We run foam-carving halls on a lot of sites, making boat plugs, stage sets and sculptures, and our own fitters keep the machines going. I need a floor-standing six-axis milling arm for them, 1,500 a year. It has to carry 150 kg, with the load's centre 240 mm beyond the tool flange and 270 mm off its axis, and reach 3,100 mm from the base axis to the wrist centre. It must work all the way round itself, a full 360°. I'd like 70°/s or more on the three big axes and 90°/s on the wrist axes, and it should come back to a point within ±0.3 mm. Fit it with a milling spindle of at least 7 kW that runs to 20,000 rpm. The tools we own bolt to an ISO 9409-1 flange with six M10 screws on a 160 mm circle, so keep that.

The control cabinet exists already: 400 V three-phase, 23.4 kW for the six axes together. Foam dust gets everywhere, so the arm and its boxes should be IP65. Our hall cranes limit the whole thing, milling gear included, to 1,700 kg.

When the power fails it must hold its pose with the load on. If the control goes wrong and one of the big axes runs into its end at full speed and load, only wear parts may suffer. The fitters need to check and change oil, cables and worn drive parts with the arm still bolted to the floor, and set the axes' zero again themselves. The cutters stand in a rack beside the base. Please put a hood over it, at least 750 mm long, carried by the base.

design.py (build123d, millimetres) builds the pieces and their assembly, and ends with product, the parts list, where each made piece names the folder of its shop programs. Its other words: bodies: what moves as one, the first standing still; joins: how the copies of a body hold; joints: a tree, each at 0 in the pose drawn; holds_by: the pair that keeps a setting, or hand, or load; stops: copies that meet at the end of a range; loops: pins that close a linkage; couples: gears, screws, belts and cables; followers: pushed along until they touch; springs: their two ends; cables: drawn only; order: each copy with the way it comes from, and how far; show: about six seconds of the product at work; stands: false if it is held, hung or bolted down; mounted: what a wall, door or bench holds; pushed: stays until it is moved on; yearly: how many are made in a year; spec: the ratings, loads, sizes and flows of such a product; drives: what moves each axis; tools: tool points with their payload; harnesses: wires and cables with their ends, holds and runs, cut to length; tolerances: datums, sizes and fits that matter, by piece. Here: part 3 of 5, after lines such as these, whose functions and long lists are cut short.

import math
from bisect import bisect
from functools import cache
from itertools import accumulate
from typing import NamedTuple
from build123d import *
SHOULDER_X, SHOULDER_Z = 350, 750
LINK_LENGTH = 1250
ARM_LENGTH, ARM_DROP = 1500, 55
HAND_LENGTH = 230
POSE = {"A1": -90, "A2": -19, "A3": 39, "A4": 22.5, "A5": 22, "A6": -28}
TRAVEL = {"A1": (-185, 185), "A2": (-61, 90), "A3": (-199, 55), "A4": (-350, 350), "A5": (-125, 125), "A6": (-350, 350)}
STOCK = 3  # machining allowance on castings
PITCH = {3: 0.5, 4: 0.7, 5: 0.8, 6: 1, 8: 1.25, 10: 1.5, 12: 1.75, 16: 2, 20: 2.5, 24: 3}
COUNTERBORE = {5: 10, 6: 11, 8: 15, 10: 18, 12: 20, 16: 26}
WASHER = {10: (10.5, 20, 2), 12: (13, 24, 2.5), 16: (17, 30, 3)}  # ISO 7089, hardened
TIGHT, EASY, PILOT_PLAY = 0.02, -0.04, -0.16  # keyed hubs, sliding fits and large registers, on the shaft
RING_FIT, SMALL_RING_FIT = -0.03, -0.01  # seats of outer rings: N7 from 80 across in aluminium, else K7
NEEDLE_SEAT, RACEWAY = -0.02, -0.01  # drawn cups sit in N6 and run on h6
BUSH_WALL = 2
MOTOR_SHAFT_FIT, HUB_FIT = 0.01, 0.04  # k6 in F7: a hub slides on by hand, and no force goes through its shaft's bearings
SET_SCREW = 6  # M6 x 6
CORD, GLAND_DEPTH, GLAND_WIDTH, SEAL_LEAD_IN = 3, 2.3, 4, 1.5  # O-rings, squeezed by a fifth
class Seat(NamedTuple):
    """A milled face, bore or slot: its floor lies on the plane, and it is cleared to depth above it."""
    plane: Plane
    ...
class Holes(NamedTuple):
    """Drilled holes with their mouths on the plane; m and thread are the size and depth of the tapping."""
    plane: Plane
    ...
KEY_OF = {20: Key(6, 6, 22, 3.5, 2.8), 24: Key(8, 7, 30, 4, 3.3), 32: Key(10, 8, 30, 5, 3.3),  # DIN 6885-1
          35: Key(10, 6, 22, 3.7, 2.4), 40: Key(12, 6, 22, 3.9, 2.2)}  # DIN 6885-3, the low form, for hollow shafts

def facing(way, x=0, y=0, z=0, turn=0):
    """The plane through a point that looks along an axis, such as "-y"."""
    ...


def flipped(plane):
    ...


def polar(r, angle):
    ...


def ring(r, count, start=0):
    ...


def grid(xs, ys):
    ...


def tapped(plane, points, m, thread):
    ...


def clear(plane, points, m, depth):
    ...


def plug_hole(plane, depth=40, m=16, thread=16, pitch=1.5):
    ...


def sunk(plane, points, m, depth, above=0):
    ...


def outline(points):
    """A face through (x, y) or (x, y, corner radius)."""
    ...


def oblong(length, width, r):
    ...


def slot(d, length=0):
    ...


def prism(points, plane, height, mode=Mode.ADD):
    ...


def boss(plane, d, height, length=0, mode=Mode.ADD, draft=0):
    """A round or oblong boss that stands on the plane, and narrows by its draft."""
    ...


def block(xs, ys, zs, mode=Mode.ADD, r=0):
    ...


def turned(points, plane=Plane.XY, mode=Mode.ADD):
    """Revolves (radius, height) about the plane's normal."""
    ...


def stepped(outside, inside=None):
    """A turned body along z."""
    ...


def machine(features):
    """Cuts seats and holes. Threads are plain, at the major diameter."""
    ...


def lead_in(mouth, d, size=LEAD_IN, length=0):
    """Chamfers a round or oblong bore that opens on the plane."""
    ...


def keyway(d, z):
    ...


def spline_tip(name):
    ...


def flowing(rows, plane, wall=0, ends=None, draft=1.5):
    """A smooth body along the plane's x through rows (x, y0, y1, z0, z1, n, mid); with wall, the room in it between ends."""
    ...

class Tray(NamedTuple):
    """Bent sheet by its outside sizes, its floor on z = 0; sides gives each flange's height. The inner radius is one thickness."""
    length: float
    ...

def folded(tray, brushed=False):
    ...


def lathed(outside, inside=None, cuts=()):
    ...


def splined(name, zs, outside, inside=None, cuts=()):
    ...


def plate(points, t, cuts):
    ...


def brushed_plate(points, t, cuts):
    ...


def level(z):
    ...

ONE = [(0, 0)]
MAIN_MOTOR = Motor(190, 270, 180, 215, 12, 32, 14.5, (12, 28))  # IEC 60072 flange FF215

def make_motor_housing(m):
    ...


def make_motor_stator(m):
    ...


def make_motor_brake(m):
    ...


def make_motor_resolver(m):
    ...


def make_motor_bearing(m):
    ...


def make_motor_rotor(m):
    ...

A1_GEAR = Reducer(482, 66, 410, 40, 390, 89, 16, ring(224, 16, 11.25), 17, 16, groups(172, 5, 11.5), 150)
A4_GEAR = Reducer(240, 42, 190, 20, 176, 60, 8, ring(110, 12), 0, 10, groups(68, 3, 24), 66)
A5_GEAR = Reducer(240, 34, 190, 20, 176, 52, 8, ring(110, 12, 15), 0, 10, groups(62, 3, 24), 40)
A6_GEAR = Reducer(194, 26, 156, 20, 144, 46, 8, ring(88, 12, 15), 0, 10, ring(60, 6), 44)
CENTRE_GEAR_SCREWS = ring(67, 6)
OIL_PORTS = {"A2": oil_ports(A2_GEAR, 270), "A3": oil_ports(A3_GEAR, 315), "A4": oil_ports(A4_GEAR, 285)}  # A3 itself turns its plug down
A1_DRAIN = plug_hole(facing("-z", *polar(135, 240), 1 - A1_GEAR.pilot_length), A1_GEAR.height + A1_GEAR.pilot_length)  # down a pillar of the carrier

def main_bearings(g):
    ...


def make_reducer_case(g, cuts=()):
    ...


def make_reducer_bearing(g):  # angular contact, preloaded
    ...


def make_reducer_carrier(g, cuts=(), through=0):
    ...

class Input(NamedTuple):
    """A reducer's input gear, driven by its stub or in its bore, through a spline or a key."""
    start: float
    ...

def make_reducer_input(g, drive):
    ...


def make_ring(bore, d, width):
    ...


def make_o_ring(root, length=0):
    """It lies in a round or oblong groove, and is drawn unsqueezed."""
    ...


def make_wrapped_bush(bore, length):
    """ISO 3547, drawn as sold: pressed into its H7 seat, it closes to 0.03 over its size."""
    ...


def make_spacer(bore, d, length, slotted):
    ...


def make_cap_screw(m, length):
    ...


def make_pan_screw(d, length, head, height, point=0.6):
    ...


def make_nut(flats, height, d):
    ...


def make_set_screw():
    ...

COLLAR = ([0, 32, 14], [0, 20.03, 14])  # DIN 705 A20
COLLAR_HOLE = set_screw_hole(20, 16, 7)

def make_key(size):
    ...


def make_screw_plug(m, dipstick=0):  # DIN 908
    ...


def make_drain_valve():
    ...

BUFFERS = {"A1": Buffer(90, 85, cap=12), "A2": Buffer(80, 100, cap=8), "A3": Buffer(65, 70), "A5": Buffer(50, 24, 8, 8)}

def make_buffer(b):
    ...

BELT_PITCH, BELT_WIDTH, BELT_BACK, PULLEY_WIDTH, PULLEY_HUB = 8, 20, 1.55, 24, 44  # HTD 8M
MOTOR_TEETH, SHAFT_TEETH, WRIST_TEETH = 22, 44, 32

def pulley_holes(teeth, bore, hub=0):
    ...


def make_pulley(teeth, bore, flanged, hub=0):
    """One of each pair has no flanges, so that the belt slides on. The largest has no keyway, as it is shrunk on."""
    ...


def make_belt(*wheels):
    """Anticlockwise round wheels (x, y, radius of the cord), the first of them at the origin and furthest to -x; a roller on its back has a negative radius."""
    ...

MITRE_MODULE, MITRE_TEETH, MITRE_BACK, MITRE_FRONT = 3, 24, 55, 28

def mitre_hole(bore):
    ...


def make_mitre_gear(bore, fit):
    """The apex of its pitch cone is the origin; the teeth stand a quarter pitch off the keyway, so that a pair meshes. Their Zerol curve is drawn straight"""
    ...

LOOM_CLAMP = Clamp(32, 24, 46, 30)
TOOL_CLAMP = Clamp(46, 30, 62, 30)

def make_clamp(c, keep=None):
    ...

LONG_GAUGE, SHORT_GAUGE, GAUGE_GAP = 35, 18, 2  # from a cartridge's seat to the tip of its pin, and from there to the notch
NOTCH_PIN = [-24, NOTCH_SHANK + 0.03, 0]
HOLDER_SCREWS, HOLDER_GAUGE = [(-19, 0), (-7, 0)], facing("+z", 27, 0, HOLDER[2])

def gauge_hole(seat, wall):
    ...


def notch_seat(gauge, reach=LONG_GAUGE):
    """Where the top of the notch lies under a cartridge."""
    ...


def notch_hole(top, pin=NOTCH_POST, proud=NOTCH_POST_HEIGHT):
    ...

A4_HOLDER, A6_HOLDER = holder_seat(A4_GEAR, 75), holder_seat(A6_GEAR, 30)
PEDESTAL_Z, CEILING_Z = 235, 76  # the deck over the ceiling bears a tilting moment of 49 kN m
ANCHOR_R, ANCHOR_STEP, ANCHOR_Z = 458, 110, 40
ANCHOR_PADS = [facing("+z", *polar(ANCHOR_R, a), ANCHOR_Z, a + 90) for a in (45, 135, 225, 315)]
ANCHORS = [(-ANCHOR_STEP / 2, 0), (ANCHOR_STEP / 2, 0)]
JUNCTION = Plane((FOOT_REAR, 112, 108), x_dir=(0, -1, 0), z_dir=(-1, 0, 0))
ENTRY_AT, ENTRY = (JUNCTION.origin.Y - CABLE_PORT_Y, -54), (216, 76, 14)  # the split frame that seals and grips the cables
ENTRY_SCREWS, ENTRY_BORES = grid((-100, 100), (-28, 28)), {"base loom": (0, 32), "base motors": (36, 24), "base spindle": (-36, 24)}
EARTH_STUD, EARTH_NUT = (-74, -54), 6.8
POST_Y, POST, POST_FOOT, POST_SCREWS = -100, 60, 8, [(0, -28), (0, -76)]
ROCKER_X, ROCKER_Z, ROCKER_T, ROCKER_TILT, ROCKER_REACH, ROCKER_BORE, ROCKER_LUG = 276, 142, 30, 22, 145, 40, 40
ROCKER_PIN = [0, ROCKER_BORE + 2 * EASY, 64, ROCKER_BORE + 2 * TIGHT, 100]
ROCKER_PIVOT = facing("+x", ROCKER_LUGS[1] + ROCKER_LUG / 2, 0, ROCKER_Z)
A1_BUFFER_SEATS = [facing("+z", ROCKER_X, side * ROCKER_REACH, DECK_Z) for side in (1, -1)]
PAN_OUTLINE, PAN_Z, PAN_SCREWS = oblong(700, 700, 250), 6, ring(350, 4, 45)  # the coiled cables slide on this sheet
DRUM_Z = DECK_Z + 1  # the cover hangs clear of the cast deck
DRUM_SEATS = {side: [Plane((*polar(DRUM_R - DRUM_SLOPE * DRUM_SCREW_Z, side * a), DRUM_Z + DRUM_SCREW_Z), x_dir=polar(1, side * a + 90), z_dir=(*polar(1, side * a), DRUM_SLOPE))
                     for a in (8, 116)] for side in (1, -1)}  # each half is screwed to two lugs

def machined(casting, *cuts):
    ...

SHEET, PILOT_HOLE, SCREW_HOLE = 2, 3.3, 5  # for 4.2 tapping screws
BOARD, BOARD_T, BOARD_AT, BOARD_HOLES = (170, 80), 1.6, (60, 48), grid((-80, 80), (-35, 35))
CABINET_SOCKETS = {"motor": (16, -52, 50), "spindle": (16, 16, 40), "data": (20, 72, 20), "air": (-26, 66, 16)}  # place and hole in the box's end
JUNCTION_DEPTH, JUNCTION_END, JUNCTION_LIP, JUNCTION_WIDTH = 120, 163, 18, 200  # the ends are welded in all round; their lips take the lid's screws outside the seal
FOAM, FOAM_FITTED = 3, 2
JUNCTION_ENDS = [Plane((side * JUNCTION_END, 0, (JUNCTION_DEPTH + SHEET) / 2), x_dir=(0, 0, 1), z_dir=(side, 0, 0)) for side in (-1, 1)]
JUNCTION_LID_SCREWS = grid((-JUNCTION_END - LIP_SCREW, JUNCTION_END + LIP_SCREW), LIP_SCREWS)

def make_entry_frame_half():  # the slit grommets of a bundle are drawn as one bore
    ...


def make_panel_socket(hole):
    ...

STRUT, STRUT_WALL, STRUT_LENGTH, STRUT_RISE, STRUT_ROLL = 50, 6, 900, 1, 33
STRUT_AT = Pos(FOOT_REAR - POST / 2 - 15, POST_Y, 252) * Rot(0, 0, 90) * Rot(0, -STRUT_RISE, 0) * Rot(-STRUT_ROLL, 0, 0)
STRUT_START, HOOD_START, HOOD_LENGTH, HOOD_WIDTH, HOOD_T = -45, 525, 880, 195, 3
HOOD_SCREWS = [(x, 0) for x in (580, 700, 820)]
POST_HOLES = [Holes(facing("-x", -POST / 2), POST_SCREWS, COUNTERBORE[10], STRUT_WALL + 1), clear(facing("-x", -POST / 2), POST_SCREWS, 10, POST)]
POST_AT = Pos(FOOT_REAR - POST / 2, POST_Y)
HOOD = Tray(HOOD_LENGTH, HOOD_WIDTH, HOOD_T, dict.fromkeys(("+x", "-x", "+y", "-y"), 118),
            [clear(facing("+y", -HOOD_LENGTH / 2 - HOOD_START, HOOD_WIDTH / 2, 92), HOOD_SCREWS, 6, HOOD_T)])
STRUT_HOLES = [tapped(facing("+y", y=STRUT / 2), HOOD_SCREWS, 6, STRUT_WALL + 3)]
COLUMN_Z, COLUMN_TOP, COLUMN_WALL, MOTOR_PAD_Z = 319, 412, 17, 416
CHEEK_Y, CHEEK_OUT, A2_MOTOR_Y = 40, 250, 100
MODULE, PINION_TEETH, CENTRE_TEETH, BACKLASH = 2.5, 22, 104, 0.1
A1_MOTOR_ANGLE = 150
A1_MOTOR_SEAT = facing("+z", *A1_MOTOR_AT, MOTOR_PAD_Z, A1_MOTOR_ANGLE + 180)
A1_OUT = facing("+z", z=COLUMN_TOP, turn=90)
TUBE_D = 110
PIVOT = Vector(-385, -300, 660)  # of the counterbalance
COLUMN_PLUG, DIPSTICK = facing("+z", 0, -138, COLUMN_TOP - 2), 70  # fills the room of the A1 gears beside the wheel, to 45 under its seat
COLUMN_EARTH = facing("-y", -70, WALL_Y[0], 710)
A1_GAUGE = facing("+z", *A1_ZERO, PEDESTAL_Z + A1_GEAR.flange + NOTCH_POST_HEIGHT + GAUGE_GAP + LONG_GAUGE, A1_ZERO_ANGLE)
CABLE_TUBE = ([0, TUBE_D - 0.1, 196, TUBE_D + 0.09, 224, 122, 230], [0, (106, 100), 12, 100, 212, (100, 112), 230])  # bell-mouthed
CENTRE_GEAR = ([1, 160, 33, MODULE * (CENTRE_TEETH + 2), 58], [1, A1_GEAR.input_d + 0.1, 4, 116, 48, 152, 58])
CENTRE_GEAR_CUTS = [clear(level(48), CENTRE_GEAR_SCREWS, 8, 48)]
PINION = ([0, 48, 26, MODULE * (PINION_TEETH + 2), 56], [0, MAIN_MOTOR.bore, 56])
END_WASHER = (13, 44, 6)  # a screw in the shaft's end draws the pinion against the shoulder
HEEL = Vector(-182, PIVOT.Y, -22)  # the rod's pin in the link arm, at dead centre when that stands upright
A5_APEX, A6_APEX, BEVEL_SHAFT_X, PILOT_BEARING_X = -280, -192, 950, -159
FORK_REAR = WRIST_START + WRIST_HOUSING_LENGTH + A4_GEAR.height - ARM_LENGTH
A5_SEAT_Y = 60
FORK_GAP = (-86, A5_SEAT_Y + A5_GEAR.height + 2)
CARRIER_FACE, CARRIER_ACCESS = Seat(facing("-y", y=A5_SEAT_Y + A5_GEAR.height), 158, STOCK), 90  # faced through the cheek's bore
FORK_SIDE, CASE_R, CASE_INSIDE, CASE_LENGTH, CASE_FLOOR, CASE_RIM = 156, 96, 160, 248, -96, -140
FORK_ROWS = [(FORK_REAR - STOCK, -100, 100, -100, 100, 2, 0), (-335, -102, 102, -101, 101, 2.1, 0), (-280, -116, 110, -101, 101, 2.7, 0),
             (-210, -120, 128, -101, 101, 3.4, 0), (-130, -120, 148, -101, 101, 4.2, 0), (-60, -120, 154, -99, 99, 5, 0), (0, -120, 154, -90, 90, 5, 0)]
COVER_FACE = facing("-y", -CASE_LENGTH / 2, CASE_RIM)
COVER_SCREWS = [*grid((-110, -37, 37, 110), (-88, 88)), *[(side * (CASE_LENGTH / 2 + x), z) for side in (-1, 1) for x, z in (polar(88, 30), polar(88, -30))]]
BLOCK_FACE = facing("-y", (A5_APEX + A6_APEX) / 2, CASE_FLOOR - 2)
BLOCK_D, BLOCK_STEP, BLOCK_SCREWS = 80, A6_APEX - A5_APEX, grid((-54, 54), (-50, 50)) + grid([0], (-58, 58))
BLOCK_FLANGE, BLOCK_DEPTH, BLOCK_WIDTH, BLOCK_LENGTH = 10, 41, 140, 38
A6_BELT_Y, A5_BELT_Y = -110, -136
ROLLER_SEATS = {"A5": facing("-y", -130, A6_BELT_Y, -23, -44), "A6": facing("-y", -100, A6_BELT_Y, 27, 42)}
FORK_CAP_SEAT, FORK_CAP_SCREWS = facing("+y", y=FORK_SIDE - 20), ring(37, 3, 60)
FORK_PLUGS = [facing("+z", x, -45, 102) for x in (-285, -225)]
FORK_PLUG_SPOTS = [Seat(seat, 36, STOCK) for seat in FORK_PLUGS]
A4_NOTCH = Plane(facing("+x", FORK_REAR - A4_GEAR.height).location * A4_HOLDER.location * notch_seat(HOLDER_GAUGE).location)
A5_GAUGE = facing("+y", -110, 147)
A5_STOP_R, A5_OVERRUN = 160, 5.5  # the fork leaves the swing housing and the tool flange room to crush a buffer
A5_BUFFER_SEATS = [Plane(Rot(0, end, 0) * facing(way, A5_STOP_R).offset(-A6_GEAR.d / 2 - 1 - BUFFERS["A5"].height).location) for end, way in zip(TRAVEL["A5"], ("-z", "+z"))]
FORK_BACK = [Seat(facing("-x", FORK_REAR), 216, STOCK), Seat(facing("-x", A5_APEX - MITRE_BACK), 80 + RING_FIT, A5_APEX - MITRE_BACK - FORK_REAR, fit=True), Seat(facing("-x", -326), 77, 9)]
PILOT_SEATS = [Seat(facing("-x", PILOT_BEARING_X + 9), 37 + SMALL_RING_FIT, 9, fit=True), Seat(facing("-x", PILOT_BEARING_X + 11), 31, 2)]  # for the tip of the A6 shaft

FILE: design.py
FORK_BELT_SIDE = [Seat(COVER_FACE, 2 * CASE_R + 12, STOCK, CASE_LENGTH), Seat(BLOCK_FACE, BLOCK_WIDTH + 4, STOCK, BLOCK_LENGTH), Seat(BLOCK_FACE.offset(-42), BLOCK_D, 42, BLOCK_STEP, fit=True),
                  Seat(facing("-y", y=-88.5), 140 + RING_FIT, 16.5, fit=True), Seat(facing("-y", y=-85), 132, 3.5), *[Seat(seat, 30, STOCK) for seat in ROLLER_SEATS.values()]]
FORK_FAR_SIDE = [Seat(facing("+y", y=FORK_SIDE), 190, STOCK), Seat(FORK_CAP_SEAT, 150, 20), Seat(FORK_CAP_SEAT.offset(-28), CARRIER_ACCESS, 28, fit=True), Seat(A5_GAUGE, 22, 6)]
FORK_HOLES = [tapped(facing("-x", FORK_REAR), A4_GEAR.out_screws, 10, 23), tapped(COVER_FACE, COVER_SCREWS, 6, 14), tapped(BLOCK_FACE, BLOCK_SCREWS, 6, 12),
              clear(FORK_CAP_SEAT, A5_GEAR.out_screws, 10, 24), *map(plug_hole, FORK_PLUGS), gauge_hole(A5_GAUGE, 33), notch_hole(A4_NOTCH, NOTCH_PIN, 6),
              *map(BUFFERS["A5"].hole, A5_BUFFER_SEATS), *[tapped(seat, ONE, 10, 20) for seat in ROLLER_SEATS.values()]]


@cache
def fork_skin():
    with BuildPart() as skin:
        add(flowing(FORK_ROWS, Plane.XY))
        loft([COVER_FACE.offset(h) * slot(d, CASE_LENGTH) for h, d in ((-54, 160), (-38, 2 * CASE_R), (STOCK, 2 * CASE_R))], ruled=True)
        turned([(0, 100), (98, 100), (98, FORK_SIDE - 14, 20), (84, FORK_SIDE + STOCK), (0, FORK_SIDE + STOCK)], facing("+y"))
        for seat in FORK_PLUGS:
            boss(seat.offset(-14), 36, 14 + STOCK, draft=15)
    return skin.part


@cache
def fork_gap():
    """The room in which the swing housing turns."""
    with BuildPart() as gap:
        lean = math.tan(math.radians(TRAVEL["A5"][1] - 90))
        prism([(140, -130), (140, 130), (-127 - 130 * lean, 130), (-127, 0), (-127 - 130 * lean, -130)], facing("-y", y=FORK_GAP[1]), FORK_GAP[1] - FORK_GAP[0])
        turned([(0, -40), (110, -40), (136, 10), (136, FORK_GAP[1]), (0, FORK_GAP[1])], facing("+y"))
        for end in TRAVEL["A5"]:
            turned([(0, 92), (84, 92), (102, 138), (102, 260), (0, 260)], Plane(Rot(0, end + math.copysign(A5_OVERRUN, end), 0) * facing("+x").location))
        for seat in A5_BUFFER_SEATS:
            boss(seat, BUFFERS["A5"].d + 8, 20)
        boss(CARRIER_FACE.plane.offset(-2), CARRIER_FACE.d - 4, 2 + STOCK, mode=Mode.SUBTRACT)
        for seat in ROLLER_SEATS.values():
            boss(flipped(seat.offset(A6_BELT_Y - FORK_GAP[0])), 30, 8, mode=Mode.SUBTRACT, draft=30)
    return gap.part


@cache
def fork_core():
    with BuildPart() as room:
        prism([(-329, -70), (-189, -70, 12), (-142, 0, 30), (-189, 70, 12), (-329, 70)], facing("-y", y=84), 160)
        boss(facing("+x", -340), 170, 200, mode=Mode.INTERSECT)
        boss(facing("+x", PILOT_BEARING_X), 48, 20, mode=Mode.SUBTRACT)
        for seat in A5_BUFFER_SEATS:
            boss(flipped(seat.offset(12)), 98, 34, mode=Mode.SUBTRACT, draft=30)
    with BuildPart() as core:
        boss(facing("-y", -CASE_LENGTH / 2, CASE_FLOOR), CASE_INSIDE, 80, CASE_LENGTH)
        boss(BLOCK_FACE.offset(-2), BLOCK_WIDTH, 2 + STOCK, BLOCK_LENGTH, Mode.SUBTRACT)
        boss(facing("-y", y=CASE_FLOOR), CASE_INSIDE + 4, 9, mode=Mode.SUBTRACT)
        for seat in ROLLER_SEATS.values():
            boss(seat.offset(A6_BELT_Y - CASE_FLOOR), 26, CASE_FLOOR - A6_BELT_Y + STOCK, mode=Mode.SUBTRACT, draft=5)
        boss(BLOCK_FACE.offset(-40), BLOCK_D - 2 * STOCK, 50, BLOCK_STEP)
        add(room.part)
        boss(facing("-x", -320), 72, 100)
        boss(facing("-y", y=FORK_GAP[0]), 126, 30)
    return core.part


@cache
def fork_casting():
    with BuildPart() as casting:
        add(fork_skin())
        add(fork_gap(), mode=Mode.SUBTRACT)
        add(fork_core(), mode=Mode.SUBTRACT)
    return casting.part

def make_wrist_fork():
    with BuildPart() as fork:
        add(fork_casting())
        machine([*FORK_BACK, *PILOT_SEATS, *FORK_BELT_SIDE, *FORK_FAR_SIDE, CARRIER_FACE, *FORK_PLUG_SPOTS, *FORK_HOLES])
        lead_in(facing("-x", FORK_REAR), FORK_BACK[1].d)
        lead_in(BLOCK_FACE, BLOCK_D, SEAL_LEAD_IN, BLOCK_STEP)
    return fork.part


COVER_HEIGHT, COVER_WALL, COVER_EDGE = 30, 6, 8
RATING_PAD, RATING_PLATE = facing("+z", -95, 0, COVER_HEIGHT + 2), (112, 66, 3)
GASKET, GASKET_FITTED = 1, 0.8
GASKET_HOLES = clear(level(GASKET), COVER_SCREWS, 6, GASKET)
COVER_JOINT = [Seat(facing("-z"), 2 * CASE_R + 12, STOCK, CASE_LENGTH)]
COVER_SCALLOPS = [Seat(Plane((x, y, COVER_EDGE), x_dir=(math.copysign(max(abs(x) - CASE_LENGTH / 2, 0), x), y, 0), z_dir=(0, 0, 1)),
                       COUNTERBORE[6], COVER_HEIGHT - COVER_EDGE, 10, [(5, 0)]) for x, y in COVER_SCREWS]  # open outward
COVER_HOLES = [clear(level(COVER_EDGE), COVER_SCREWS, 6, COVER_EDGE)]


@cache
def cover_core():
    with BuildPart() as hollow:
        extrude(level(-STOCK) * slot(CASE_INSIDE, CASE_LENGTH), COVER_HEIGHT - COVER_WALL + STOCK, taper=4)
        fillet(hollow.faces().sort_by(Axis.Z)[-1].edges(), 6)
    return hollow.part


@cache
def cover_casting():
    with BuildPart() as casting:
        extrude(level(-STOCK) * slot(2 * CASE_R, CASE_LENGTH), COVER_HEIGHT + STOCK, taper=4)
        fillet(casting.faces().sort_by(Axis.Z)[-1].edges(), 20)
        extrude(RATING_PAD.offset(-2) * outline(oblong(RATING_PLATE[0] + 8, RATING_PLATE[1] + 8, 6)), 2, taper=20)
        add(cover_core(), mode=Mode.SUBTRACT)
    return casting.part


def make_wrist_cover():
    return machined(cover_casting(), COVER_JOINT, COVER_SCALLOPS, COVER_HOLES)


def make_wrist_cover_gasket():
    with BuildPart() as gasket:
        boss(Plane.XY, 2 * CASE_R, GASKET, CASE_LENGTH)
        boss(Plane.XY, CASE_INSIDE, GASKET, CASE_LENGTH, Mode.SUBTRACT)
        machine([GASKET_HOLES])
    return gasket.part


# In the belt case
BLOCK_SHAFTS = [(-BLOCK_STEP / 2, 0), (BLOCK_STEP / 2, 0)]
BLOCK_GLAND, BLOCK_GLAND_Z = BLOCK_D - 2 * GLAND_DEPTH, -12  # its O-ring keeps the fork's oil off the belts
BLOCK_OUTER = [Seat(level(BLOCK_FLANGE - 12), 42 + SMALL_RING_FIT, 12, points=BLOCK_SHAFTS, fit=True), clear(level(BLOCK_FLANGE), BLOCK_SCREWS, 6, BLOCK_FLANGE)]
BLOCK_INNER = [Seat(facing("-z", z=12 - BLOCK_DEPTH), 42 + SMALL_RING_FIT, 12, points=BLOCK_SHAFTS, fit=True), Seat(facing("-z", z=-1), 35, 28, points=BLOCK_SHAFTS, fit=True)]
CROSS_SHAFTS = {"A5": [0, 20.01, PULLEY_WIDTH - A5_BELT_Y - MITRE_FRONT], "A6": [0, 20.01, PULLEY_WIDTH - A6_BELT_Y - MITRE_FRONT]}
CROSS_KEYS = {axis: [keyway(20, 14), keyway(20, steps[-1] - 13)] for axis, steps in CROSS_SHAFTS.items()}
SEAL_TRACK = (35, 57)  # hardened to 56 HRC and ground, on the cross shafts and the hollow shaft
HOLLOW_LENGTH = CROSS_SHAFTS["A6"][-1]
HOLLOW_SHAFT = ([0, 35.01, HOLLOW_LENGTH - 26, 40 + TIGHT, HOLLOW_LENGTH], [0, 22, HOLLOW_LENGTH - 24, 26 + NEEDLE_SEAT, HOLLOW_LENGTH])
HOLLOW_KEYS = [keyway(35, 14), keyway(40, HOLLOW_LENGTH - 13)]
THROUGH_SHAFT = [0, spline_tip("A5 input"), 40, 15, 48, 20 + RACEWAY, 215, 20 + TIGHT, 240]
THROUGH_KEYS = [keyway(20, 227)]
JOURNAL_D, JOURNAL_Y, JOURNAL_SPIGOT, JOURNAL_SINK, JOURNAL_SCREWS = 78, -57, 23, 10, ring(46, 6, 30)  # it slides into the swing housing, and is screwed to it
JOURNAL_GLAND, JOURNAL_GLAND_Z = JOURNAL_D - 2 * GLAND_DEPTH, 13
SLEEVE = ([0, JOURNAL_D + EASY, JOURNAL_GLAND_Z - GLAND_WIDTH / 2, JOURNAL_GLAND, JOURNAL_GLAND_Z + GLAND_WIDTH / 2, JOURNAL_D + EASY, JOURNAL_SPIGOT, 110.01, 48, 116, 51],
          [0, 55 + SMALL_RING_FIT, 10, 50, 41, 55 + SMALL_RING_FIT, 51])
SLEEVE_HOLES = [sunk(level(SLEEVE[0][-1]), JOURNAL_SCREWS, 6, JOURNAL_SINK), clear(level(SLEEVE[0][-1] - JOURNAL_SINK), JOURNAL_SCREWS, 6, SLEEVE[0][-1] - JOURNAL_SINK - JOURNAL_SPIGOT),
                tapped(level(SLEEVE[0][-1]), ring(46, 2), 5, 10)]  # the last are for a puller
CARRIER_PILOT, CAP_PILOT = 60, 40
CARRIER_SPIGOT = [0, CARRIER_PILOT + EASY, 7.5, CARRIER_ACCESS + EASY, 31, 100, 37]  # it centres the A5 carrier in the fork, and leaves the carrier's screws free
CARRIER_SPIGOT_CUTS = [Seat(level(CARRIER_SPIGOT[-1] - 4), CAP_PILOT, 4), clear(level(CARRIER_SPIGOT[-1]), FORK_CAP_SCREWS, 6, CARRIER_SPIGOT[-1] - CARRIER_SPIGOT[2]),
                       tapped(level(CARRIER_SPIGOT[-1] - 4), ONE, 10, 20)]  # the last is for a puller
FORK_CAP = [-3, CAP_PILOT + PILOT_PLAY, 0, 100, 14.3, 168, 19, 100, 22]
FORK_CAP_HOLES = [clear(level(FORK_CAP[-1]), FORK_CAP_SCREWS, 6, FORK_CAP[-1])]


def make_bearing_block():
    with BuildPart() as piece:
        boss(Plane.XY, BLOCK_WIDTH, BLOCK_FLANGE, BLOCK_LENGTH)
        boss(level(-BLOCK_DEPTH), BLOCK_D + PILOT_PLAY, BLOCK_DEPTH, BLOCK_STEP)
        groove = level(BLOCK_GLAND_Z - GLAND_WIDTH / 2)
        boss(groove, BLOCK_D, GLAND_WIDTH, BLOCK_STEP, Mode.SUBTRACT)
        boss(groove, BLOCK_GLAND, GLAND_WIDTH, BLOCK_STEP)
        machine(BLOCK_OUTER + BLOCK_INNER)
    return piece.part


def make_a5_cross_shaft():
    return lathed(CROSS_SHAFTS["A5"], cuts=CROSS_KEYS["A5"])


def make_a6_cross_shaft():
    return lathed(CROSS_SHAFTS["A6"], cuts=CROSS_KEYS["A6"])


def make_a6_hollow_shaft():
    return lathed(*HOLLOW_SHAFT, HOLLOW_KEYS)


def make_a5_input_shaft():
    return splined("A5 input", THROUGH_SHAFT[:3:2], THROUGH_SHAFT, cuts=THROUGH_KEYS)


def make_swing_journal():
    return lathed(*SLEEVE, SLEEVE_HOLES)


def make_carrier_spigot():
    return lathed(CARRIER_SPIGOT, cuts=CARRIER_SPIGOT_CUTS)


def make_fork_cap():
    return lathed(FORK_CAP, cuts=FORK_CAP_HOLES)


SWING_R, SWING_NEAR, SWING_BLEND = 132, -82, 25
A5_SEAT, A6_SEAT = facing("+y", y=A5_SEAT_Y), facing("+x", 150)
SWING_REDUCER_SIDE = [Seat(A5_SEAT, 244, 48), Seat(A5_SEAT.offset(-32), A5_GEAR.pilot, 32, fit=True)]
JOURNAL_FACE = facing("-y", y=JOURNAL_Y - JOURNAL_SPIGOT)
SWING_JOURNAL_SIDE = [Seat(JOURNAL_FACE, 114, JOURNAL_FACE.origin.Y - SWING_NEAR), Seat(JOURNAL_FACE.offset(-JOURNAL_SPIGOT - 1), JOURNAL_D, JOURNAL_SPIGOT + 1, fit=True)]
SWING_JOURNAL_HOLES = [tapped(JOURNAL_FACE, JOURNAL_SCREWS, 6, 14)]
SWING_FRONT = [Seat(A6_SEAT, 210, STOCK), Seat(A6_SEAT.offset(-21), A6_GEAR.pilot, 21, fit=True)]
SWING_PLUGS = [facing("-z", x, -8, -112) for x in (-16, 16)]
SWING_UNDERSIDE = [Seat(facing("-z", 0, -8, -112), 26, 16, 32)]
SWING_PLUG_HOLES = [plug_hole(seat, 26, thread=22) for seat in SWING_PLUGS]
SWING_HOLES = [tapped(A5_SEAT, A5_GEAR.case_screws, 8, 19), tapped(A6_SEAT, A6_GEAR.case_screws, 8, 16)]


@cache
def swing_skin():
    with BuildPart() as skin:
        turned([(0, SWING_NEAR), (70, SWING_NEAR, 10), (106, -42, 70), (SWING_R, 25, 110), (SWING_R, 108, 7), (0, 108)], facing("+y", turn=180))
        turned([(0, 0), (76, 0), (81, 98, 60), (97, 132, 20), (97, A6_SEAT.origin.X + STOCK), (0, A6_SEAT.origin.X + STOCK)], facing("+x"))
        fillet(skin.edges().filter_by(GeomType.BSPLINE), SWING_BLEND)
    return skin.part


@cache
def swing_core():
    with BuildPart() as neck:
        turned([(0, 0), (55, 0), (66, 108), (75, 132), (75, 190), (0, 190)], facing("+x"))
        block((89, 128), (26, 90), (-80, 80), Mode.SUBTRACT)  # the wall under the seat of the A5 reducer
        boss(facing("+x"), 80, 150)
    with BuildPart() as core:
        turned([(0, -120), (36, -120), (36, -58), (68, -58, 10), (92, -28, 30), (108, 18, 6), (92, 29), (92, 63), (119, 63), (119, 140), (0, 140)], facing("+y", turn=180))
        add(neck.part)
    return core.part


@cache
def swing_casting():
    with BuildPart() as casting:
        add(swing_skin())
        add(swing_core(), mode=Mode.SUBTRACT)
    return casting.part


def make_swing_housing():
    with BuildPart() as housing:
        add(swing_casting())
        machine([*SWING_REDUCER_SIDE, *SWING_JOURNAL_SIDE, *SWING_FRONT, *SWING_UNDERSIDE, *SWING_HOLES, *SWING_JOURNAL_HOLES, *SWING_PLUG_HOLES])
        lead_in(JOURNAL_FACE, JOURNAL_D, SEAL_LEAD_IN)
    return housing.part


# ---------------------------------------------------------------- tool flange, ISO 9409-1-160-6-M10, and spindle
FLANGE_T, FLANGE_D, FLANGE_PILOT = 38, 200, 100
FLANGE = ([-FLANGE_T, FLANGE_D, 0], [-FLANGE_T, A6_GEAR.carrier, 4 - FLANGE_T, 90, -8, FLANGE_PILOT, 0])
TOOL_SCREWS, TOOL_PIN = ring(80, 6), [polar(80, 90)]
FLANGE_CUTS = [sunk(facing("+z", turn=30), A6_GEAR.out_screws, 10, 14), clear(facing("+z", z=-14, turn=30), A6_GEAR.out_screws, 10, 20),
               Holes(Plane.XY, TOOL_SCREWS, 8.5, FLANGE_T + 1, 10, 18), Holes(Plane.XY, TOOL_PIN, 10, 12, ream=True)]
A6_NOTCH = Plane(Pos(0, 0, A6_SEAT.origin.X - HAND_LENGTH) * A6_HOLDER.location * notch_seat(HOLDER_GAUGE, SHORT_GAUGE).location)
FLANGE_RIM_HOLES = [notch_hole(A6_NOTCH, NOTCH_PIN, 1)]
ADAPTER_T, ADAPTER_ANGLE, CHEEK_T, CHEEK_MIDDLE = 20, 40, 20, 60
ADAPTER = ([-7, FLANGE_PILOT - 0.1, 0, FLANGE_D, ADAPTER_T], [-7, 60, ADAPTER_T])
CHEEK_SCREWS = grid((-CHEEK_MIDDLE, CHEEK_MIDDLE), (-45, 15))
ADAPTER_BACK = [sunk(flipped(Plane.XY), [(x, -y) for x, y in CHEEK_SCREWS], 8, 9), clear(facing("-z", z=9), [(x, -y) for x, y in CHEEK_SCREWS], 8, 11),
                clear(facing("-z"), TOOL_SCREWS, 10, ADAPTER_T), Holes(facing("-z", turn=180), TOOL_PIN, 10.1, 12)]
MOUNT_X, MOUNT_T, MOUNT_Z, MOUNT_WIDTH = 85, 20, (-290, 270), 150  # level and upright from the middle of the flange
SLOPE = Plane((*polar(ADAPTER_T, -ADAPTER_ANGLE), CHEEK_T / 2), x_dir=polar(1, 90 - ADAPTER_ANGLE), z_dir=polar(-1, -ADAPTER_ANGLE))
CHEEK_ENDS = [tuple(SLOPE.from_local_coords((u, 0)))[:2] for u in (70, -70)]
CHEEK_OUTLINE = [*CHEEK_ENDS, (35, -122, 6), (MOUNT_X, -122), (MOUNT_X, CHEEK_ENDS[0][1])]
MOUNT_SCREWS, SPINDLE_SCREWS = grid((-CHEEK_MIDDLE, CHEEK_MIDDLE), (-100, -55, 10)), grid((-55, 55), (-205, -150, 130))
CROSS_DOWEL, DOWEL_SETBACK = 14, 18  # the screws in the cheeks' edges pull on steel cross dowels
CHEEK_HOLES = [clear(SLOPE, [(y, 0) for _, y in CHEEK_SCREWS[:2]], 8, 30), clear(facing("+x", MOUNT_X, 0, CHEEK_T / 2), [(z, 0) for _, z in MOUNT_SCREWS[:3]], 8, 30)]
CHEEK_DOWELS = [h.plane.location * Pos(*p, -DOWEL_SETBACK) for h in CHEEK_HOLES for p in h.points]
DOWEL_HOLES = [Holes(level(CHEEK_T), [tuple(spot.position)[:2] for spot in CHEEK_DOWELS], CROSS_DOWEL, CHEEK_T + 1)]
SPINDLE, SPINDLE_Z, SPINDLE_NOSE, CUTTER_TIP = 142, (-225, 268), -275, -485  # the cutter stands out 135, and whirls only at twice the top speed; below the mount
SPINDLE_X = MOUNT_X + MOUNT_T + SPINDLE / 2
SPINDLE_PLUG = (-SPINDLE / 2 - MOUNT_T - 22, -16, 218)
MOUNT_OUTLINE = [(y, z + sum(MOUNT_Z) / 2) for y, z, _ in oblong(MOUNT_WIDTH, MOUNT_Z[1] - MOUNT_Z[0], 0)]
MOUNT_CUTS = [sunk(level(MOUNT_T), MOUNT_SCREWS, 8, 9), clear(level(MOUNT_T), MOUNT_SCREWS + SPINDLE_SCREWS, 8, MOUNT_T),
              Seat(level(-0.5), 58, MOUNT_T + 0.5, 44, [(SPINDLE_PLUG[1], SPINDLE_PLUG[2] - 22)])]
TOP_T, TOP_SCREWS = 12, [(-30, 0), (30, 0)]
MOUNT_END_HOLES = [tapped(facing("+y", 0, MOUNT_Z[1], MOUNT_T / 2), TOP_SCREWS, 8, 18)]
TOOL_CLAMP_SEAT = facing("-z", 150, 32)  # on the top plate's ear, it takes the hose's pull off the plug
TOP_PLATE = [(y, x - SPINDLE / 2, r) for y, x, r in oblong(MOUNT_WIDTH, SPINDLE + MOUNT_T, 5)]
TOP_EAR = [(*tuple(TOOL_CLAMP_SEAT.from_local_coords(p))[:2], 8) for p in ((20, 44), (20, -44), (-20, -44))]
TOP_OUTLINE = [*TOP_PLATE[:2], (MOUNT_WIDTH / 2, -60, 20), *TOP_EAR, (60, MOUNT_T / 2, 20), TOP_PLATE[3]]
TOP_CUTS = [clear(level(TOP_T), TOP_SCREWS, 8, TOP_T), Seat(level(-0.5), 100, TOP_T + 0.5, points=[(0, MOUNT_X + MOUNT_T / 2 - SPINDLE_X)]),  # the fan's inlet
            tapped(TOOL_CLAMP_SEAT, TOOL_CLAMP.screws, 6, TOP_T + 2)]
GUARD_SCREWS = grid((-45, 45), (-150, 150))
SPINDLE_HOLES = [tapped(facing("-x", -SPINDLE / 2), [(y, -z) for y, z in SPINDLE_SCREWS], 8, 18), tapped(facing("+x", SPINDLE / 2), GUARD_SCREWS, 6, 13)]
GUARD = Tray(SPINDLE + 6, 360, SHEET, {"+x": 135, "-x": 135}, [clear(level(SHEET), GUARD_SCREWS, 6, SHEET)])


def make_tool_flange():
    return lathed(*FLANGE, FLANGE_CUTS + FLANGE_RIM_HOLES)


def make_adapter_disc():
    return lathed(*ADAPTER, ADAPTER_BACK)


def make_adapter_cheek():
    return plate(CHEEK_OUTLINE, CHEEK_T, CHEEK_HOLES + DOWEL_HOLES)


def make_cross_dowel():
    with BuildPart() as dowel:
        boss(facing("+y", y=0.5 - CHEEK_T / 2), CROSS_DOWEL + 2 * EASY, CHEEK_T - 1)
        Cylinder(4, CHEEK_T, mode=Mode.SUBTRACT)
    return dowel.part


def make_spindle_plate():
    return brushed_plate(MOUNT_OUTLINE, MOUNT_T, MOUNT_CUTS + MOUNT_END_HOLES)


def make_spindle_top_plate():
    return plate(TOP_OUTLINE, TOP_T, TOP_CUTS)


def make_spindle_guard():
    return folded(GUARD, brushed=True)


def make_spindle_body():
    low, high = SPINDLE_Z
    x, y, z = SPINDLE_PLUG
    with BuildPart() as body:
        prism(oblong(SPINDLE, SPINDLE, 8), level(low), high - low)
        turned([(0, SPINDLE_NOSE), (42, SPINDLE_NOSE), (58, low - 20), (58, low), (0, low)])
        block((x - 22, -SPINDLE / 2), (y - 36, y + 36), (z - 44, z))
        prism(oblong(30, 60, 6), facing("-z", x, y, z), 13, Mode.SUBTRACT)
        turned([(0, SPINDLE_NOSE), (25.03, SPINDLE_NOSE), (25.03, -150.05), (36, -150.05), (36, 100.05), (25.03, 100.05), (25.03, 161), (0, 161)], mode=Mode.SUBTRACT)
        machine(SPINDLE_HOLES)
    return body.part


def make_spindle_shaft():  # with its ISO 30 shrink-fit holder
    with BuildPart() as shaft:
        stepped([SPINDLE_NOSE - 75, 50, SPINDLE_NOSE - 50, 40, SPINDLE_NOSE - 20, 50, -150, 70, 100, 50, 160])
        boss(level(SPINDLE_NOSE - 75), 20 - TIGHT, 45, mode=Mode.SUBTRACT)
    return shaft.part


def make_cutter():
    with BuildPart() as cutter:
        turned([(0, CUTTER_TIP), (10, CUTTER_TIP, 9.5), (10, SPINDLE_NOSE - 30), (0, SPINDLE_NOSE - 30)])
        for side in (1, -1):
            prism([(side * 3, 0), (side * 12, 0), (side * 12, side * 9), (side * 3, side * 4)], level(CUTTER_TIP), 160, Mode.SUBTRACT)
    return cutter.part


def make_spindle_plug():
    with BuildPart() as plug:
        prism(oblong(40, 72, 6), Plane.XY, 68)
        fillet(plug.faces().sort_by(Axis.Z)[-1].edges(), 5)
        prism(oblong(30.06, 60.06, 6), level(-12), 12)
    return plug.part


# ================================================================ where everything goes
BASE = Rot(0, 0, -POSE["A1"])
COLUMN = Location()
LINK = Pos(SHOULDER_X, 0, SHOULDER_Z) * Rot(0, POSE["A2"], 0)
ARM = LINK * Pos(0, 0, LINK_LENGTH) * Rot(0, POSE["A3"], 0)
FORE = ARM * Pos(0, 0, -ARM_DROP)
FORK = FORE * Pos(ARM_LENGTH, 0, 0) * Rot(POSE["A4"], 0, 0)
SWING = FORK * Rot(0, POSE["A5"], 0)
HAND = SWING * Pos(HAND_LENGTH, 0, 0) * Rot(POSE["A6"], 0, 0)
TOOL = HAND * Rot(0, -ADAPTER_ANGLE, 0)
ROD_LINE = (LINK * Pos(HEEL)).position - PIVOT
BALANCER = Plane(PIVOT, x_dir=Vector(0, 1, 0).cross(ROD_LINE), z_dir=ROD_LINE).location
OVER = Rot(180, 0, 0)

RED, BLACK, BRIGHT = "#9c1626 paint", "#1b1c1f paint", "bright steel"
IRON, CAST_ALLOY, ALLOY, MILD, TOUGH = "ductile iron", "aluminium A356", "aluminium 6061-T6", "mild steel S235", "alloy steel 42CrMo4"
STRONG = "structural steel S355"
PIECES, MAKERS, PLACES, BODIES, JOINS = {}, {}, {}, {"base": []}, []


def at(frame, plane=Plane.XY, points=ONE, lift=0):
    return [frame * plane.location * Pos(*p, lift) for p in points]


def copies(*names):
    return [c for n in names for c in ([f"{n}-{k + 1}" for k in range(len(PLACES[n]))] if n in PLACES else [n])]


def place(name, body, places):
    for spot in places:
        PLACES.setdefault(name, []).append(spot)
        BODIES.setdefault(body, []).append(copies(name)[-1])
    return copies(name)[-1]


def thread(d, pitch, z0, z1, male=True):
    return {"male": male, "d": d, "pitch": pitch, "from": [0, 0, z0], "to": [0, 0, z1]}


def threads(*holes):
    return [{"male": False, "d": h.m, "pitch": h.pitch or PITCH[h.m], "from": list(h.plane.from_local_coords(p)), "to": list(h.plane.from_local_coords((*p, -h.thread)))}
            for h in holes if isinstance(h, Holes) and h.m for p in h.points]


def made(name, material, finish, body, places, **more):
    folder = name.lower().replace(" ", "_")
    PIECES[name], MAKERS[name] = {"folder": folder, "material": material, "finish": finish, **more}, (globals()["make_" + folder],)
    return place(name, body, places)


def bought(name, title, maker, body, places, finish=BRIGHT, **more):
    PIECES[name], MAKERS[name] = {"bought": title, "finish": finish, **more}, maker
    return place(name, body, places)


def screws(name, m, length, body, places, finish="blackened steel"):
    bought(name, f"ISO4762 M{m}x{length}", (make_cap_screw, m, length), body, places, finish)


def washered(name, m, length, body, places, finish="blackened steel"):
    """Screws on hardened washers, which keep their heads out of aluminium."""
    bought(f"{name} washer", f"ISO7089 M{m}", (make_ring, *WASHER[m]), body, places, finish)
    screws(f"{name} screw", m, length, body, [spot * Pos(0, 0, WASHER[m][2]) for spot in places], finish)


def press(*pairs):
    JOINS.extend([a, b, "press"] for a, b in zip(pairs[::2], pairs[1::2]))


def spot_of(copy):
    name, _, number = copy.rpartition("-")
    return PLACES[name][int(number) - 1]


def body_of(copy):
    return next(body for body in BODIES if copy in BODIES[body])


def set_screw(hub, hole, shaft_d):
    SET_SCREWS[hub] = bought("Set screw, thread lock", f"ISO4026 M{SET_SCREW}x{SET_SCREW}", (make_set_screw,), body_of(hub),
                             at(spot_of(hub), facing("-x", -shaft_d / 2 - SET_SCREW, 0, hole.plane.origin.Z)), "blackened steel")


def collar(body, spot, shaft_d):
    piece = bought("Set collar", "set collar DIN705 A20, 20 x 32 x 14", (lathed, *COLLAR, [COLLAR_HOLE]), body, [spot], material=MILD, threads=threads(COLLAR_HOLE))
    set_screw(piece, COLLAR_HOLE, shaft_d)
    return piece


def thrust_washer(body, spot):
    return bought("Thrust washer", f"bronze thrust washer 20 x 32 x {THRUST}", (make_ring, 20.2, 32, THRUST), body, [spot], "bronze", material="sintered bronze")


def spacer(bore, length, body, spot, slotted=False):
    """Behind a bevel gear it is picked to set the backlash."""
    d = bore + (12 if slotted else 6)
    return bought(f"Spacer ring {bore} x {length}", f"ground steel spacer ring {bore} x {d} x {length}{', with keyway' * slotted}", (make_spacer, bore, d, length, slotted), body, [spot],
                  material="steel C45")


def seal(sizes, spot, seat):
    """A lip seal (shaft, seat, width), pressed into the copy seat."""
    shaft, d, width = sizes
    piece = bought(f"Shaft seal {shaft} x {d}", f"rotary shaft seal {shaft} x {d} x {width}, FKM", (make_ring, shaft - 0.6, d + 0.2, width), body_of(seat), [spot], "black rubber", material="rubber FKM")
    press(piece, seat)
    return piece


def o_ring(name, size, root, body, spot, length=0):
    bought(name, f"O-ring {size} x {CORD}, FKM", (make_o_ring, root, length), body, [spot], "black rubber", material="rubber FKM")


def bush(name, bore, length, spot, seat):
    title = f"wrapped PTFE composite bush {bore} x {bore + 2 * BUSH_WALL} x {length}"
    press(bought(name, title, (make_wrapped_bush, bore, length), body_of(seat), [spot], material="steel"), seat)


def needles(bore, spot, seat):
    d = {20: 26, 35: 42}[bore]
    piece = bought(f"Needle bearing {bore}", f"drawn cup needle bearing HK{bore}20-2RS, {bore} x {d} x 20, sealed on both sides, greased for life", (make_ring, bore + 0.04, d + 0.02, 20),
                   body_of(seat), [spot], material="bearing steel 100Cr6")
    press(piece, seat)
    return piece


def buffers(axis, body, places):
    b = BUFFERS[axis]
    bought(f"{axis} buffer", f"polyurethane rubber buffer {b.d} x {b.length}, 95 Shore A, with M{b.m} stud" + f" and steel cap {b.cap} thick" * bool(b.cap), (make_buffer, b),
           body, places, "black rubber", material="TPU", threads=[thread(b.m, PITCH[b.m], -b.stud, 0)])


def plugs(name, m, body, places):
    bought(name, f"screw plug DIN908 M{m}x1.5, steel, hexagon socket {m // 2}, with sealing ring", (make_screw_plug, m), body, places, RED, material=MILD, threads=[thread(m, 1.5, -12, 0)])


def motor(axis, m, body, rotor_body, spot, rotor_spot):
    kind, title, grams = (("Main motor", "AC servomotor 190, 4.9 kW at 3000 rpm, 27 N m at standstill, 600 V, with resolver, winding sensor and 70 N m brake", (6900, 12000, 6800, 3600))
                          if m is MAIN_MOTOR else
                          ("Wrist motor", "AC servomotor 145, 2.9 kW at 3000 rpm, 10 N m at standstill, 600 V, with resolver, winding sensor and 18 N m brake", (3200, 4900, 2700, 1100)))
    return [bought(f"{kind} housing", title, (make_motor_housing, m), body, [spot], BLACK, material="aluminium", grams=grams[0]),
            bought(f"{kind} stator", title, (make_motor_stator, m), body, at(spot, lift=92 - m.length), "copper", material="steel", grams=grams[1]),
            bought(f"{kind} rotor", title, (make_motor_rotor, m), rotor_body, [rotor_spot], material="steel", grams=grams[2], threads=threads(m.centre_hole)),
            bought(f"{kind} brake", title, (make_motor_brake, m), body, at(spot, lift=52.3 - m.length), "blackened steel", material="steel", grams=grams[3]),
            bought(f"{kind} resolver", title, (make_motor_resolver, m), body, at(spot, lift=12 - m.length), "brass", material="steel", grams=200),
            *[bought(f"{kind} bearing", title, (make_motor_bearing, m), body, at(spot, lift=z), material="steel", grams=250) for z in (-20, 36 - m.length)]]


def reducer(axis, g, kg, case, carrier, gear, drive, finish=RED, case_cuts=(), carrier_cuts=(), through=0):
    """case, carrier and gear are each (body, place). It comes sealed and filled; its discs, cranks and pins are left out"""
    ports = OIL_PORTS.get(axis, [])
    case_cuts = [*case_cuts, *[cut for port in ports for cut in (Seat(port, 19, 2), plug_hole(port, (g.d - g.carrier) / 2, 12))]]
    title, name = f"cycloidal reducer {g.d}, ratio {RATIO[axis]}, {RATED[axis]} N m, with main bearings and seal{', and two oil ports M12x1.5' * bool(ports)}", f"{axis} reducer"
    out = [] if g is A4_GEAR else threads(tapped(level(g.height), g.out_screws, g.out_m, 2 * g.out_m), *carrier_cuts)
    steel = {"material": "alloy steel"}
    if ports:
        plugs("Reducer plug", 12, case[0], [case[1] * port.location for port in ports])
    return [bought(f"{name} case", title, (make_reducer_case, g, case_cuts), case[0], [case[1]], finish, grams=360 * kg, threads=threads(*case_cuts), **steel),
            bought(f"{name} carrier", title, (make_reducer_carrier, g, carrier_cuts, through), carrier[0], [carrier[1]], finish, grams=590 * kg, threads=out, **steel),
            bought(f"{name} input", title, (make_reducer_input, g, drive), gear[0], [gear[1]], grams=36 * kg, threads=threads(*drive.holes), **steel),
            *[bought(f"{name} main bearing", title, (make_reducer_bearing, g), case[0], at(case[1], lift=z), **steel) for z in main_bearings(g)],
            bought(f"{name} lip seal", title, (make_ring, g.carrier + PILOT_PLAY, g.carrier + 10, 5), case[0], at(case[1], lift=g.flange - 5), "black rubber", material="rubber FKM", grams=40)]


BEARINGS = {6004: (20, 42, 12), 6010: (50, 80, 16), 6307: (35, 80, 21), 6904: (20, 37, 9), 6907: (35, 55, 10), 6822: (110, 140, 16)}  # ISO 15


def bearing(number, spot, shaft, housing, under=0):
    """A ball bearing between two copies, pressed on the one and into the other, which its wider clearance allows for; its bore lies up to 0.01 under its size."""
    bore, d, width = BEARINGS[number]
    race, title = bore + 0.32 * (d - bore), f"deep groove ball bearing {number}-2RS C3, {bore} x {d} x {width}"
    rings = [bought(f"Bearing {number} {side} ring", title, (make_ring, *sizes, width), body_of(seat), [spot], material="bearing steel 100Cr6")
             for side, sizes, seat in (("inner", (bore - under, race), shaft), ("outer", (race + 0.1, d), housing))]
    press(rings[0], shaft, rings[1], housing)
    return rings


def keyed(name, material, body, spot, keyways):
    shaft = made(name, material, BRIGHT, body, [spot])
    for way in keyways:
        key = next(key for key in KEY_OF.values() if (key.width, key.sunk) == (way.d, way.depth))
        KEYS.setdefault(name, []).append(bought(f"Parallel key {key.width}", f"parallel key DIN6885 A {key.width} x {key.height} x {key.length}, steel C45", (make_key, key), body,
                                                at(spot, way.plane), material="steel C45"))
    return shaft


def pulley(name, teeth, bore, body, spot, tight_on=None, flanged=False, hub=0):
    """The fit centres it, the key drives, and the set screw keeps it in place. It slides on by hand; the largest goes on warm, and drives by its fit."""
    holes = pulley_holes(teeth, bore, hub)
    wheel = bought(name, f"timing pulley HTD 8M, {teeth} teeth, 20 mm belt, bore {round(bore)}, with {'flanges, ' * flanged}{'keyway and ' * (teeth < SHAFT_TEETH)}set screw",
                   (make_pulley, teeth, bore, flanged, hub), body, [spot], material="steel C45", threads=threads(*holes))
    if tight_on:
        press(wheel, tight_on)
    set_screw(wheel, holes[0], round(bore))
    return wheel


def belt(name, teeth, wheels, body, places):
    bought(name, f"timing belt round-tooth 8 mm, HTD 8M, 20 wide, endless, {teeth * BELT_PITCH} long, {teeth} teeth", (make_belt, *wheels), body, places,
           "black rubber", material="rubber", grams=round(0.77 * teeth), flexible=True)


def mitre(bore, body, spot, tight_on=None):
    """It is pressed on where the shaft's other end can stand on the anvil, and else slides on."""
    size, fit = (bore, -TIGHT) if tight_on else (f"{bore} F7", HUB_FIT)
    gear = bought(f"Bevel gear {size}", f"hardened and ground Zerol mitre bevel gear, module {MITRE_MODULE}, {MITRE_TEETH} teeth, bore {size}, with keyway and set screw",
                  (make_mitre_gear, bore, fit), body, [spot], material="case-hardening steel 16MnCr5", threads=threads(mitre_hole(bore)))
    if tight_on:
        press(gear, tight_on)
    set_screw(gear, mitre_hole(bore), bore)
    return gear


def clamp(name, c, body, spot, reach=11):
    """Its screws stand out under it by reach."""
    title = f"{'Conduit' if c.bore > LOOM_CLAMP.bore else 'Cable'} {'guide' if c.guide else 'clamp'} {c.bore}"
    parts = ([(title, f"polyamide guide block, bore {c.bore}, smooth", None)] if c.guide else
             [(f"{title} {half}", f"{half} of polyamide block clamp, bore {c.bore}, with rubber insert", keep) for half, keep in (("foot", Keep.BOTTOM), ("cap", Keep.TOP))])
    blocks = [bought(piece, kind, (make_clamp, c, keep), body, [spot], "black plastic", material="PA6") for piece, kind, keep in parts]
    length = c.grip + reach
    screws(f"Clamp screw {length}", 6, length, body, at(spot, points=c.screws, lift=c.grip))
    CLAMPS[name] = blocks, copies(f"Clamp screw {length}")[-2:], length
    HOLDS[name] = {"by": blocks[0], "at": list((spot * c.eye).position), "along": list((spot * c.eye).x_axis.direction), "after": CLAMPS[name][1][0]}


RATIO = {"A1": 44, "A2": 215, "A3": 220, "A4": 89, "A5": 81, "A6": 97}  # of the reducers alone
RATED = {"A1": 4400, "A2": 4900, "A3": 4900, "A4": 1200, "A5": 1200, "A6": 650}  # of the reducers; each motor gives that much at 85% in the arm and 75% in the wrist
SPEED = {"A1": 86, "A2": 84, "A3": 81, "A4": 100, "A5": 110, "A6": 184}
KEYS, SET_SCREWS, CLAMPS, HOLDS, MOTORS, REDUCERS, MOTOR_AT = {}, {}, {}, {}, {}, {}, {}
THRUST, END_PLAY, SHIM = 1.5, 0.2, 2
TAPPING = "TAPPING 4.2x9.5", (make_pan_screw, 4.2, 9.5, 8, 3.5, 3.4)
LONG_TAPPING = "TAPPING 4.2x13", (make_pan_screw, 4.2, 13, 8, 3.5, 3.4)
BUTTON = "ISO7380 M6x12", (make_pan_screw, 6, 12, 10.5, 3.3)

# base and A1
made("Base frame", IRON, RED, "base", [BASE])
made("Cable pan", "galvanised steel DX51D", "zinc steel", "base", at(BASE, lift=PAN_Z - SHEET))
bought("Cable pan screw", *BUTTON, "base", at(BASE, facing("-z", z=PAN_Z - SHEET), PAN_SCREWS))
anchors = [spot for pad in ANCHOR_PADS for spot in at(BASE, pad, ANCHORS)]
bought("Anchor washer", "ISO7089 M24", (make_ring, 25, 44, 4), "base", anchors, "zinc steel")
bought("Anchor stud", "ROD M24x72", (lathed, [-72, 24, 0]), "base",  # resin anchors, cut off at the floor
       [spot * Pos(0, 0, 72 - ANCHOR_Z) for spot in anchors], "zinc steel")
bought("Anchor nut", "ISO4032 M24", (make_nut, 36, 21.5, 24), "base", [spot * Pos(0, 0, 4) for spot in anchors], "zinc steel")
pedestal, a1_wheel = Pos(0, 0, PEDESTAL_Z), Pos(0, 0, PEDESTAL_Z + A1_GEAR.height) * Rot(0, 0, A1_MOTOR_ANGLE)
a1_input_end = A1_GEAR.height + CENTRE_GEAR[1][2]

a1_input = Input(-39, bore=(-39, 116, a1_input_end), end=a1_input_end, holes=[tapped(level(a1_input_end), CENTRE_GEAR_SCREWS, 8, 24)])
REDUCERS["A1"] = reducer("A1", A1_GEAR, 125, ("base", BASE * pedestal), ("column", pedestal * Rot(0, 0, 90)), ("A1 gear", pedestal * Rot(0, 0, A1_MOTOR_ANGLE)),
                         a1_input, BLACK, [notch_hole(notch_seat(A1_GAUGE).offset(-PEDESTAL_Z))], [A1_DRAIN], A1_GEAR.input_d + 0.1)
bought("Oil drain valve", "oil drain valve M16x1.5, steel, with magnet, sealing ring and capped hose nipple", (make_drain_valve,), "column", at(PLACES["A1 reducer carrier"][0], A1_DRAIN.plane),
       "zinc steel", material=MILD, threads=[thread(16, 1.5, -12, 0)])
screws("A1 case screw", 16, 75, "base", at(BASE * pedestal, points=A1_GEAR.case_screws, lift=A1_GEAR.flange - A1_GEAR.case_sink))
rocker = BASE * facing("+x", ROCKER_X, 0, ROCKER_Z, -ROCKER_TILT).location
made("Stop rocker", "wear steel 450 HB", BLACK, "stop rocker", at(rocker, lift=-ROCKER_T / 2))
press(made("Rocker pin", TOUGH, BRIGHT, "base", at(BASE, ROCKER_PIVOT, lift=-ROCKER_PIN[-1] - 2)), "Base frame-1")
buffers("A1", "base", [BASE * seat.location for seat in A1_BUFFER_SEATS])
for half in ("Left", "Right"):
    made(f"{half} base cover", "ABS", "#1b1c1f plastic", "base", at(BASE, lift=DRUM_Z))
drum_seats = [BASE * seat.location for seats in DRUM_SEATS.values() for seat in seats]
bought("Base cover washer", "ISO7089 M6", (make_ring, 6.4, 12, 1.6), "base", drum_seats, "blackened steel")
bought("Base cover screw", "ISO7380 M6x16", (make_pan_screw, 6, 16, 10.5, 3.3), "base", [spot * Pos(0, 0, 1.6) for spot in drum_seats], "blackened steel")
made("A1 centre gear", "case-hardening steel 16MnCr5", BRIGHT, "A1 gear", [a1_wheel])
screws("Centre gear screw", 8, 60, "A1 gear", at(a1_wheel, CENTRE_GEAR_CUTS[0].plane, CENTRE_GEAR_SCREWS))
junction = BASE * JUNCTION.location
made("Junction box", "steel DC01", BLACK, "base", [junction])
for name, plane in zip(("Junction socket plate", "Junction end plate"), JUNCTION_ENDS):
    JOINS.append([made(name, "steel DC01", BLACK, "base", at(junction, plane)), "Junction box-1", "weld"])  # TIG, tight all round
entry = junction * Pos(*ENTRY_AT, SHEET)
bought("Cable entry frame", "half of a split cable entry frame, IP65, with slit strain-relief grommets and flange gasket", (make_entry_frame_half,), "base", [entry, entry * Rot(0, 0, 180)],
       "black plastic", material="PA6")
screws("Junction box screw", 6, 30, "base", at(entry, level(ENTRY[2]), ENTRY_SCREWS))
for name, (x, _) in ENTRY_BORES.items():
    HOLDS[name] = {"by": "Cable entry frame-1", "at": list((entry * Pos(x, 0, ENTRY[2] / 2)).position), "along": list(entry.z_axis.direction), "after": "Junction box screw-2"}
EARTHS = {"base": junction * Pos(*EARTH_STUD, SHEET), "column": COLUMN_EARTH.location}  # a ring terminal lies between the nuts of each stud
for body, spot in EARTHS.items():
    bought("Earth stud", "ROD M8x32", (lathed, [-32, 8, 0]), body, at(spot, lift=18), "zinc steel")
    bought("Earth nut", "ISO4032 M8", (make_nut, 13, EARTH_NUT, 8), body, at(spot) + at(spot, lift=EARTH_NUT + 1), "zinc steel")
lid = junction * Pos(0, 0, JUNCTION_DEPTH + FOAM_FITTED + SHEET) * OVER
JOINS.append([made("Junction lid", "steel DC01", BLACK, "base", [lid]), made("Junction lid gasket", "foam", "black rubber", "base", at(lid, lift=SHEET)), "glue"])  # closed-cell, self-adhesive
bought("Junction lid screw", *LONG_TAPPING, "base", at(lid * OVER, points=JUNCTION_LID_SCREWS), "blackened steel")
board = junction * Pos(*BOARD_AT, 8)
bought("Board standoff", "STANDOFF M3x8", (make_ring, 3, 4.2, 8), "base", at(board, level(-8), BOARD_HOLES))
made("Resolver board", "FR4", "green plastic", "base", [board])
bought("Board screw", "ISO7045 M3x6", (make_pan_screw, 3, 6, 5.6, 2.4, 0.35), "base", at(board, level(BOARD_T), BOARD_HOLES))
for standoff in copies("Board standoff"):
    press(standoff, "Junction box-1")
for use, title in (("motor", "36-pole motor socket, 630 V 25 A"), ("data", "M23 data socket, 12-pole"), ("spindle", "M40 hybrid spindle socket, 630 V 36 A, 4 power and 8 signal contacts"),
                   ("air", "bulkhead push-in air fitting for 8 mm hose")):
    x, y, hole = CABINET_SOCKETS[use]
    wall = junction * JUNCTION_ENDS[0].location * Pos(x, y, SHEET)
    bought(f"Cabinet {use} socket", f"{title}, with panel seal", (make_panel_socket, hole), "base", [wall], "zinc steel", material="zinc", grams=5 * hole, threads=[thread(hole, 1.5, -10, 0)])
    bought(f"Lock nut M{hole}", f"lock nut M{hole}x1.5, nickel-plated brass", (make_nut, hole + 6, 5, hole), "base", at(wall * OVER, lift=SHEET), "zinc steel",
           material="brass", threads=[thread(hole, 1.5, 0, 5, False)])
made("Rack post", MILD, BLACK, "base", [BASE * POST_AT])
made("Rack strut", MILD, BLACK, "base", [BASE * STRUT_AT])
JOINS.append(["Rack strut-1", "Rack post-1", "weld"])  # MAG fillets
screws("Rack post screw", 10, 25, "base", at(BASE * POST_AT, POST_HOLES[0].plane, POST_SCREWS, STRUT_WALL - POST))
hood = BASE * STRUT_AT * Pos(HOOD_START + HOOD.length / 2, (STRUT + HOOD.width) / 2, HOOD.holes[0].plane.origin.Z) * OVER
made("Rack hood", "aluminium 5052-H32", RED, "base", [hood])
bought("Rack hood screw", *BUTTON, "base", at(BASE * STRUT_AT, STRUT_HOLES[0].plane, HOOD_SCREWS, HOOD_T))

# column and A2
made("Rotating column", IRON, RED, "column", [COLUMN])
screws("Column screw", 16, 100, "column", at(COLUMN, A1_OUT, A1_GEAR.out_screws, -17))
press(made("Cable tube", ALLOY, "aluminium", "column", at(COLUMN, lift=MOTOR_PAD_Z - CABLE_TUBE[0][-3])), "Rotating column-1")
for seat, spot in (("A1 reducer input-1", pedestal * Pos(0, 0, a1_input.start)), ("A1 centre gear-1", a1_wheel * Pos(0, 0, CENTRE_GEAR[1][4] - 9))):  # the upper one lies above the oil
    press(bought("Cable tube seal", "rotary seal 110 x 116 x 8, FKM", (make_ring, TUBE_D - 1, 116, 8), "A1 gear", [spot], "black rubber", material="rubber FKM"), seat)
bought("Oil dipstick", f"oil filler plug M16x1.5, steel, hexagon socket 8, with sealing ring, breather and dipstick {DIPSTICK}", (make_screw_plug, 16, DIPSTICK), "column", at(COLUMN, COLUMN_PLUG),
       RED, material=MILD, threads=[thread(16, 1.5, -12, 0)])
MOTOR_AT["A1"] = A1_MOTOR_SEAT.location * OVER
a1_rotor = MOTOR_AT["A1"] * Rot(0, 0, 180 / PINION_TEETH)
MOTORS["A1"] = motor("A1", MAIN_MOTOR, "column", "A1 rotor", MOTOR_AT["A1"], a1_rotor)
made("A1 pinion", "case-hardening steel 16MnCr5", BRIGHT, "A1 rotor", at(a1_rotor, lift=MAIN_MOTOR.nose))
pinion_end = PLACES["A1 pinion"][0] * Pos(0, 0, PINION[0][-1])
bought("Shaft end washer", "hardened shaft end washer {} x {} x {}".format(*END_WASHER), (make_ring, *END_WASHER), "A1 rotor", [pinion_end], "blackened steel", material="steel C45")
screws("Pinion screw, thread lock", 12, 35, "A1 rotor", at(pinion_end, lift=END_WASHER[2]))
washered("A1 motor", 12, 40, "column", at(COLUMN, A1_MOTOR_SEAT, MAIN_MOTOR.screws, MAIN_MOTOR.flange))
a2_start = CHEEK_Y - A2_MOTOR_Y + MAIN_MOTOR.nose
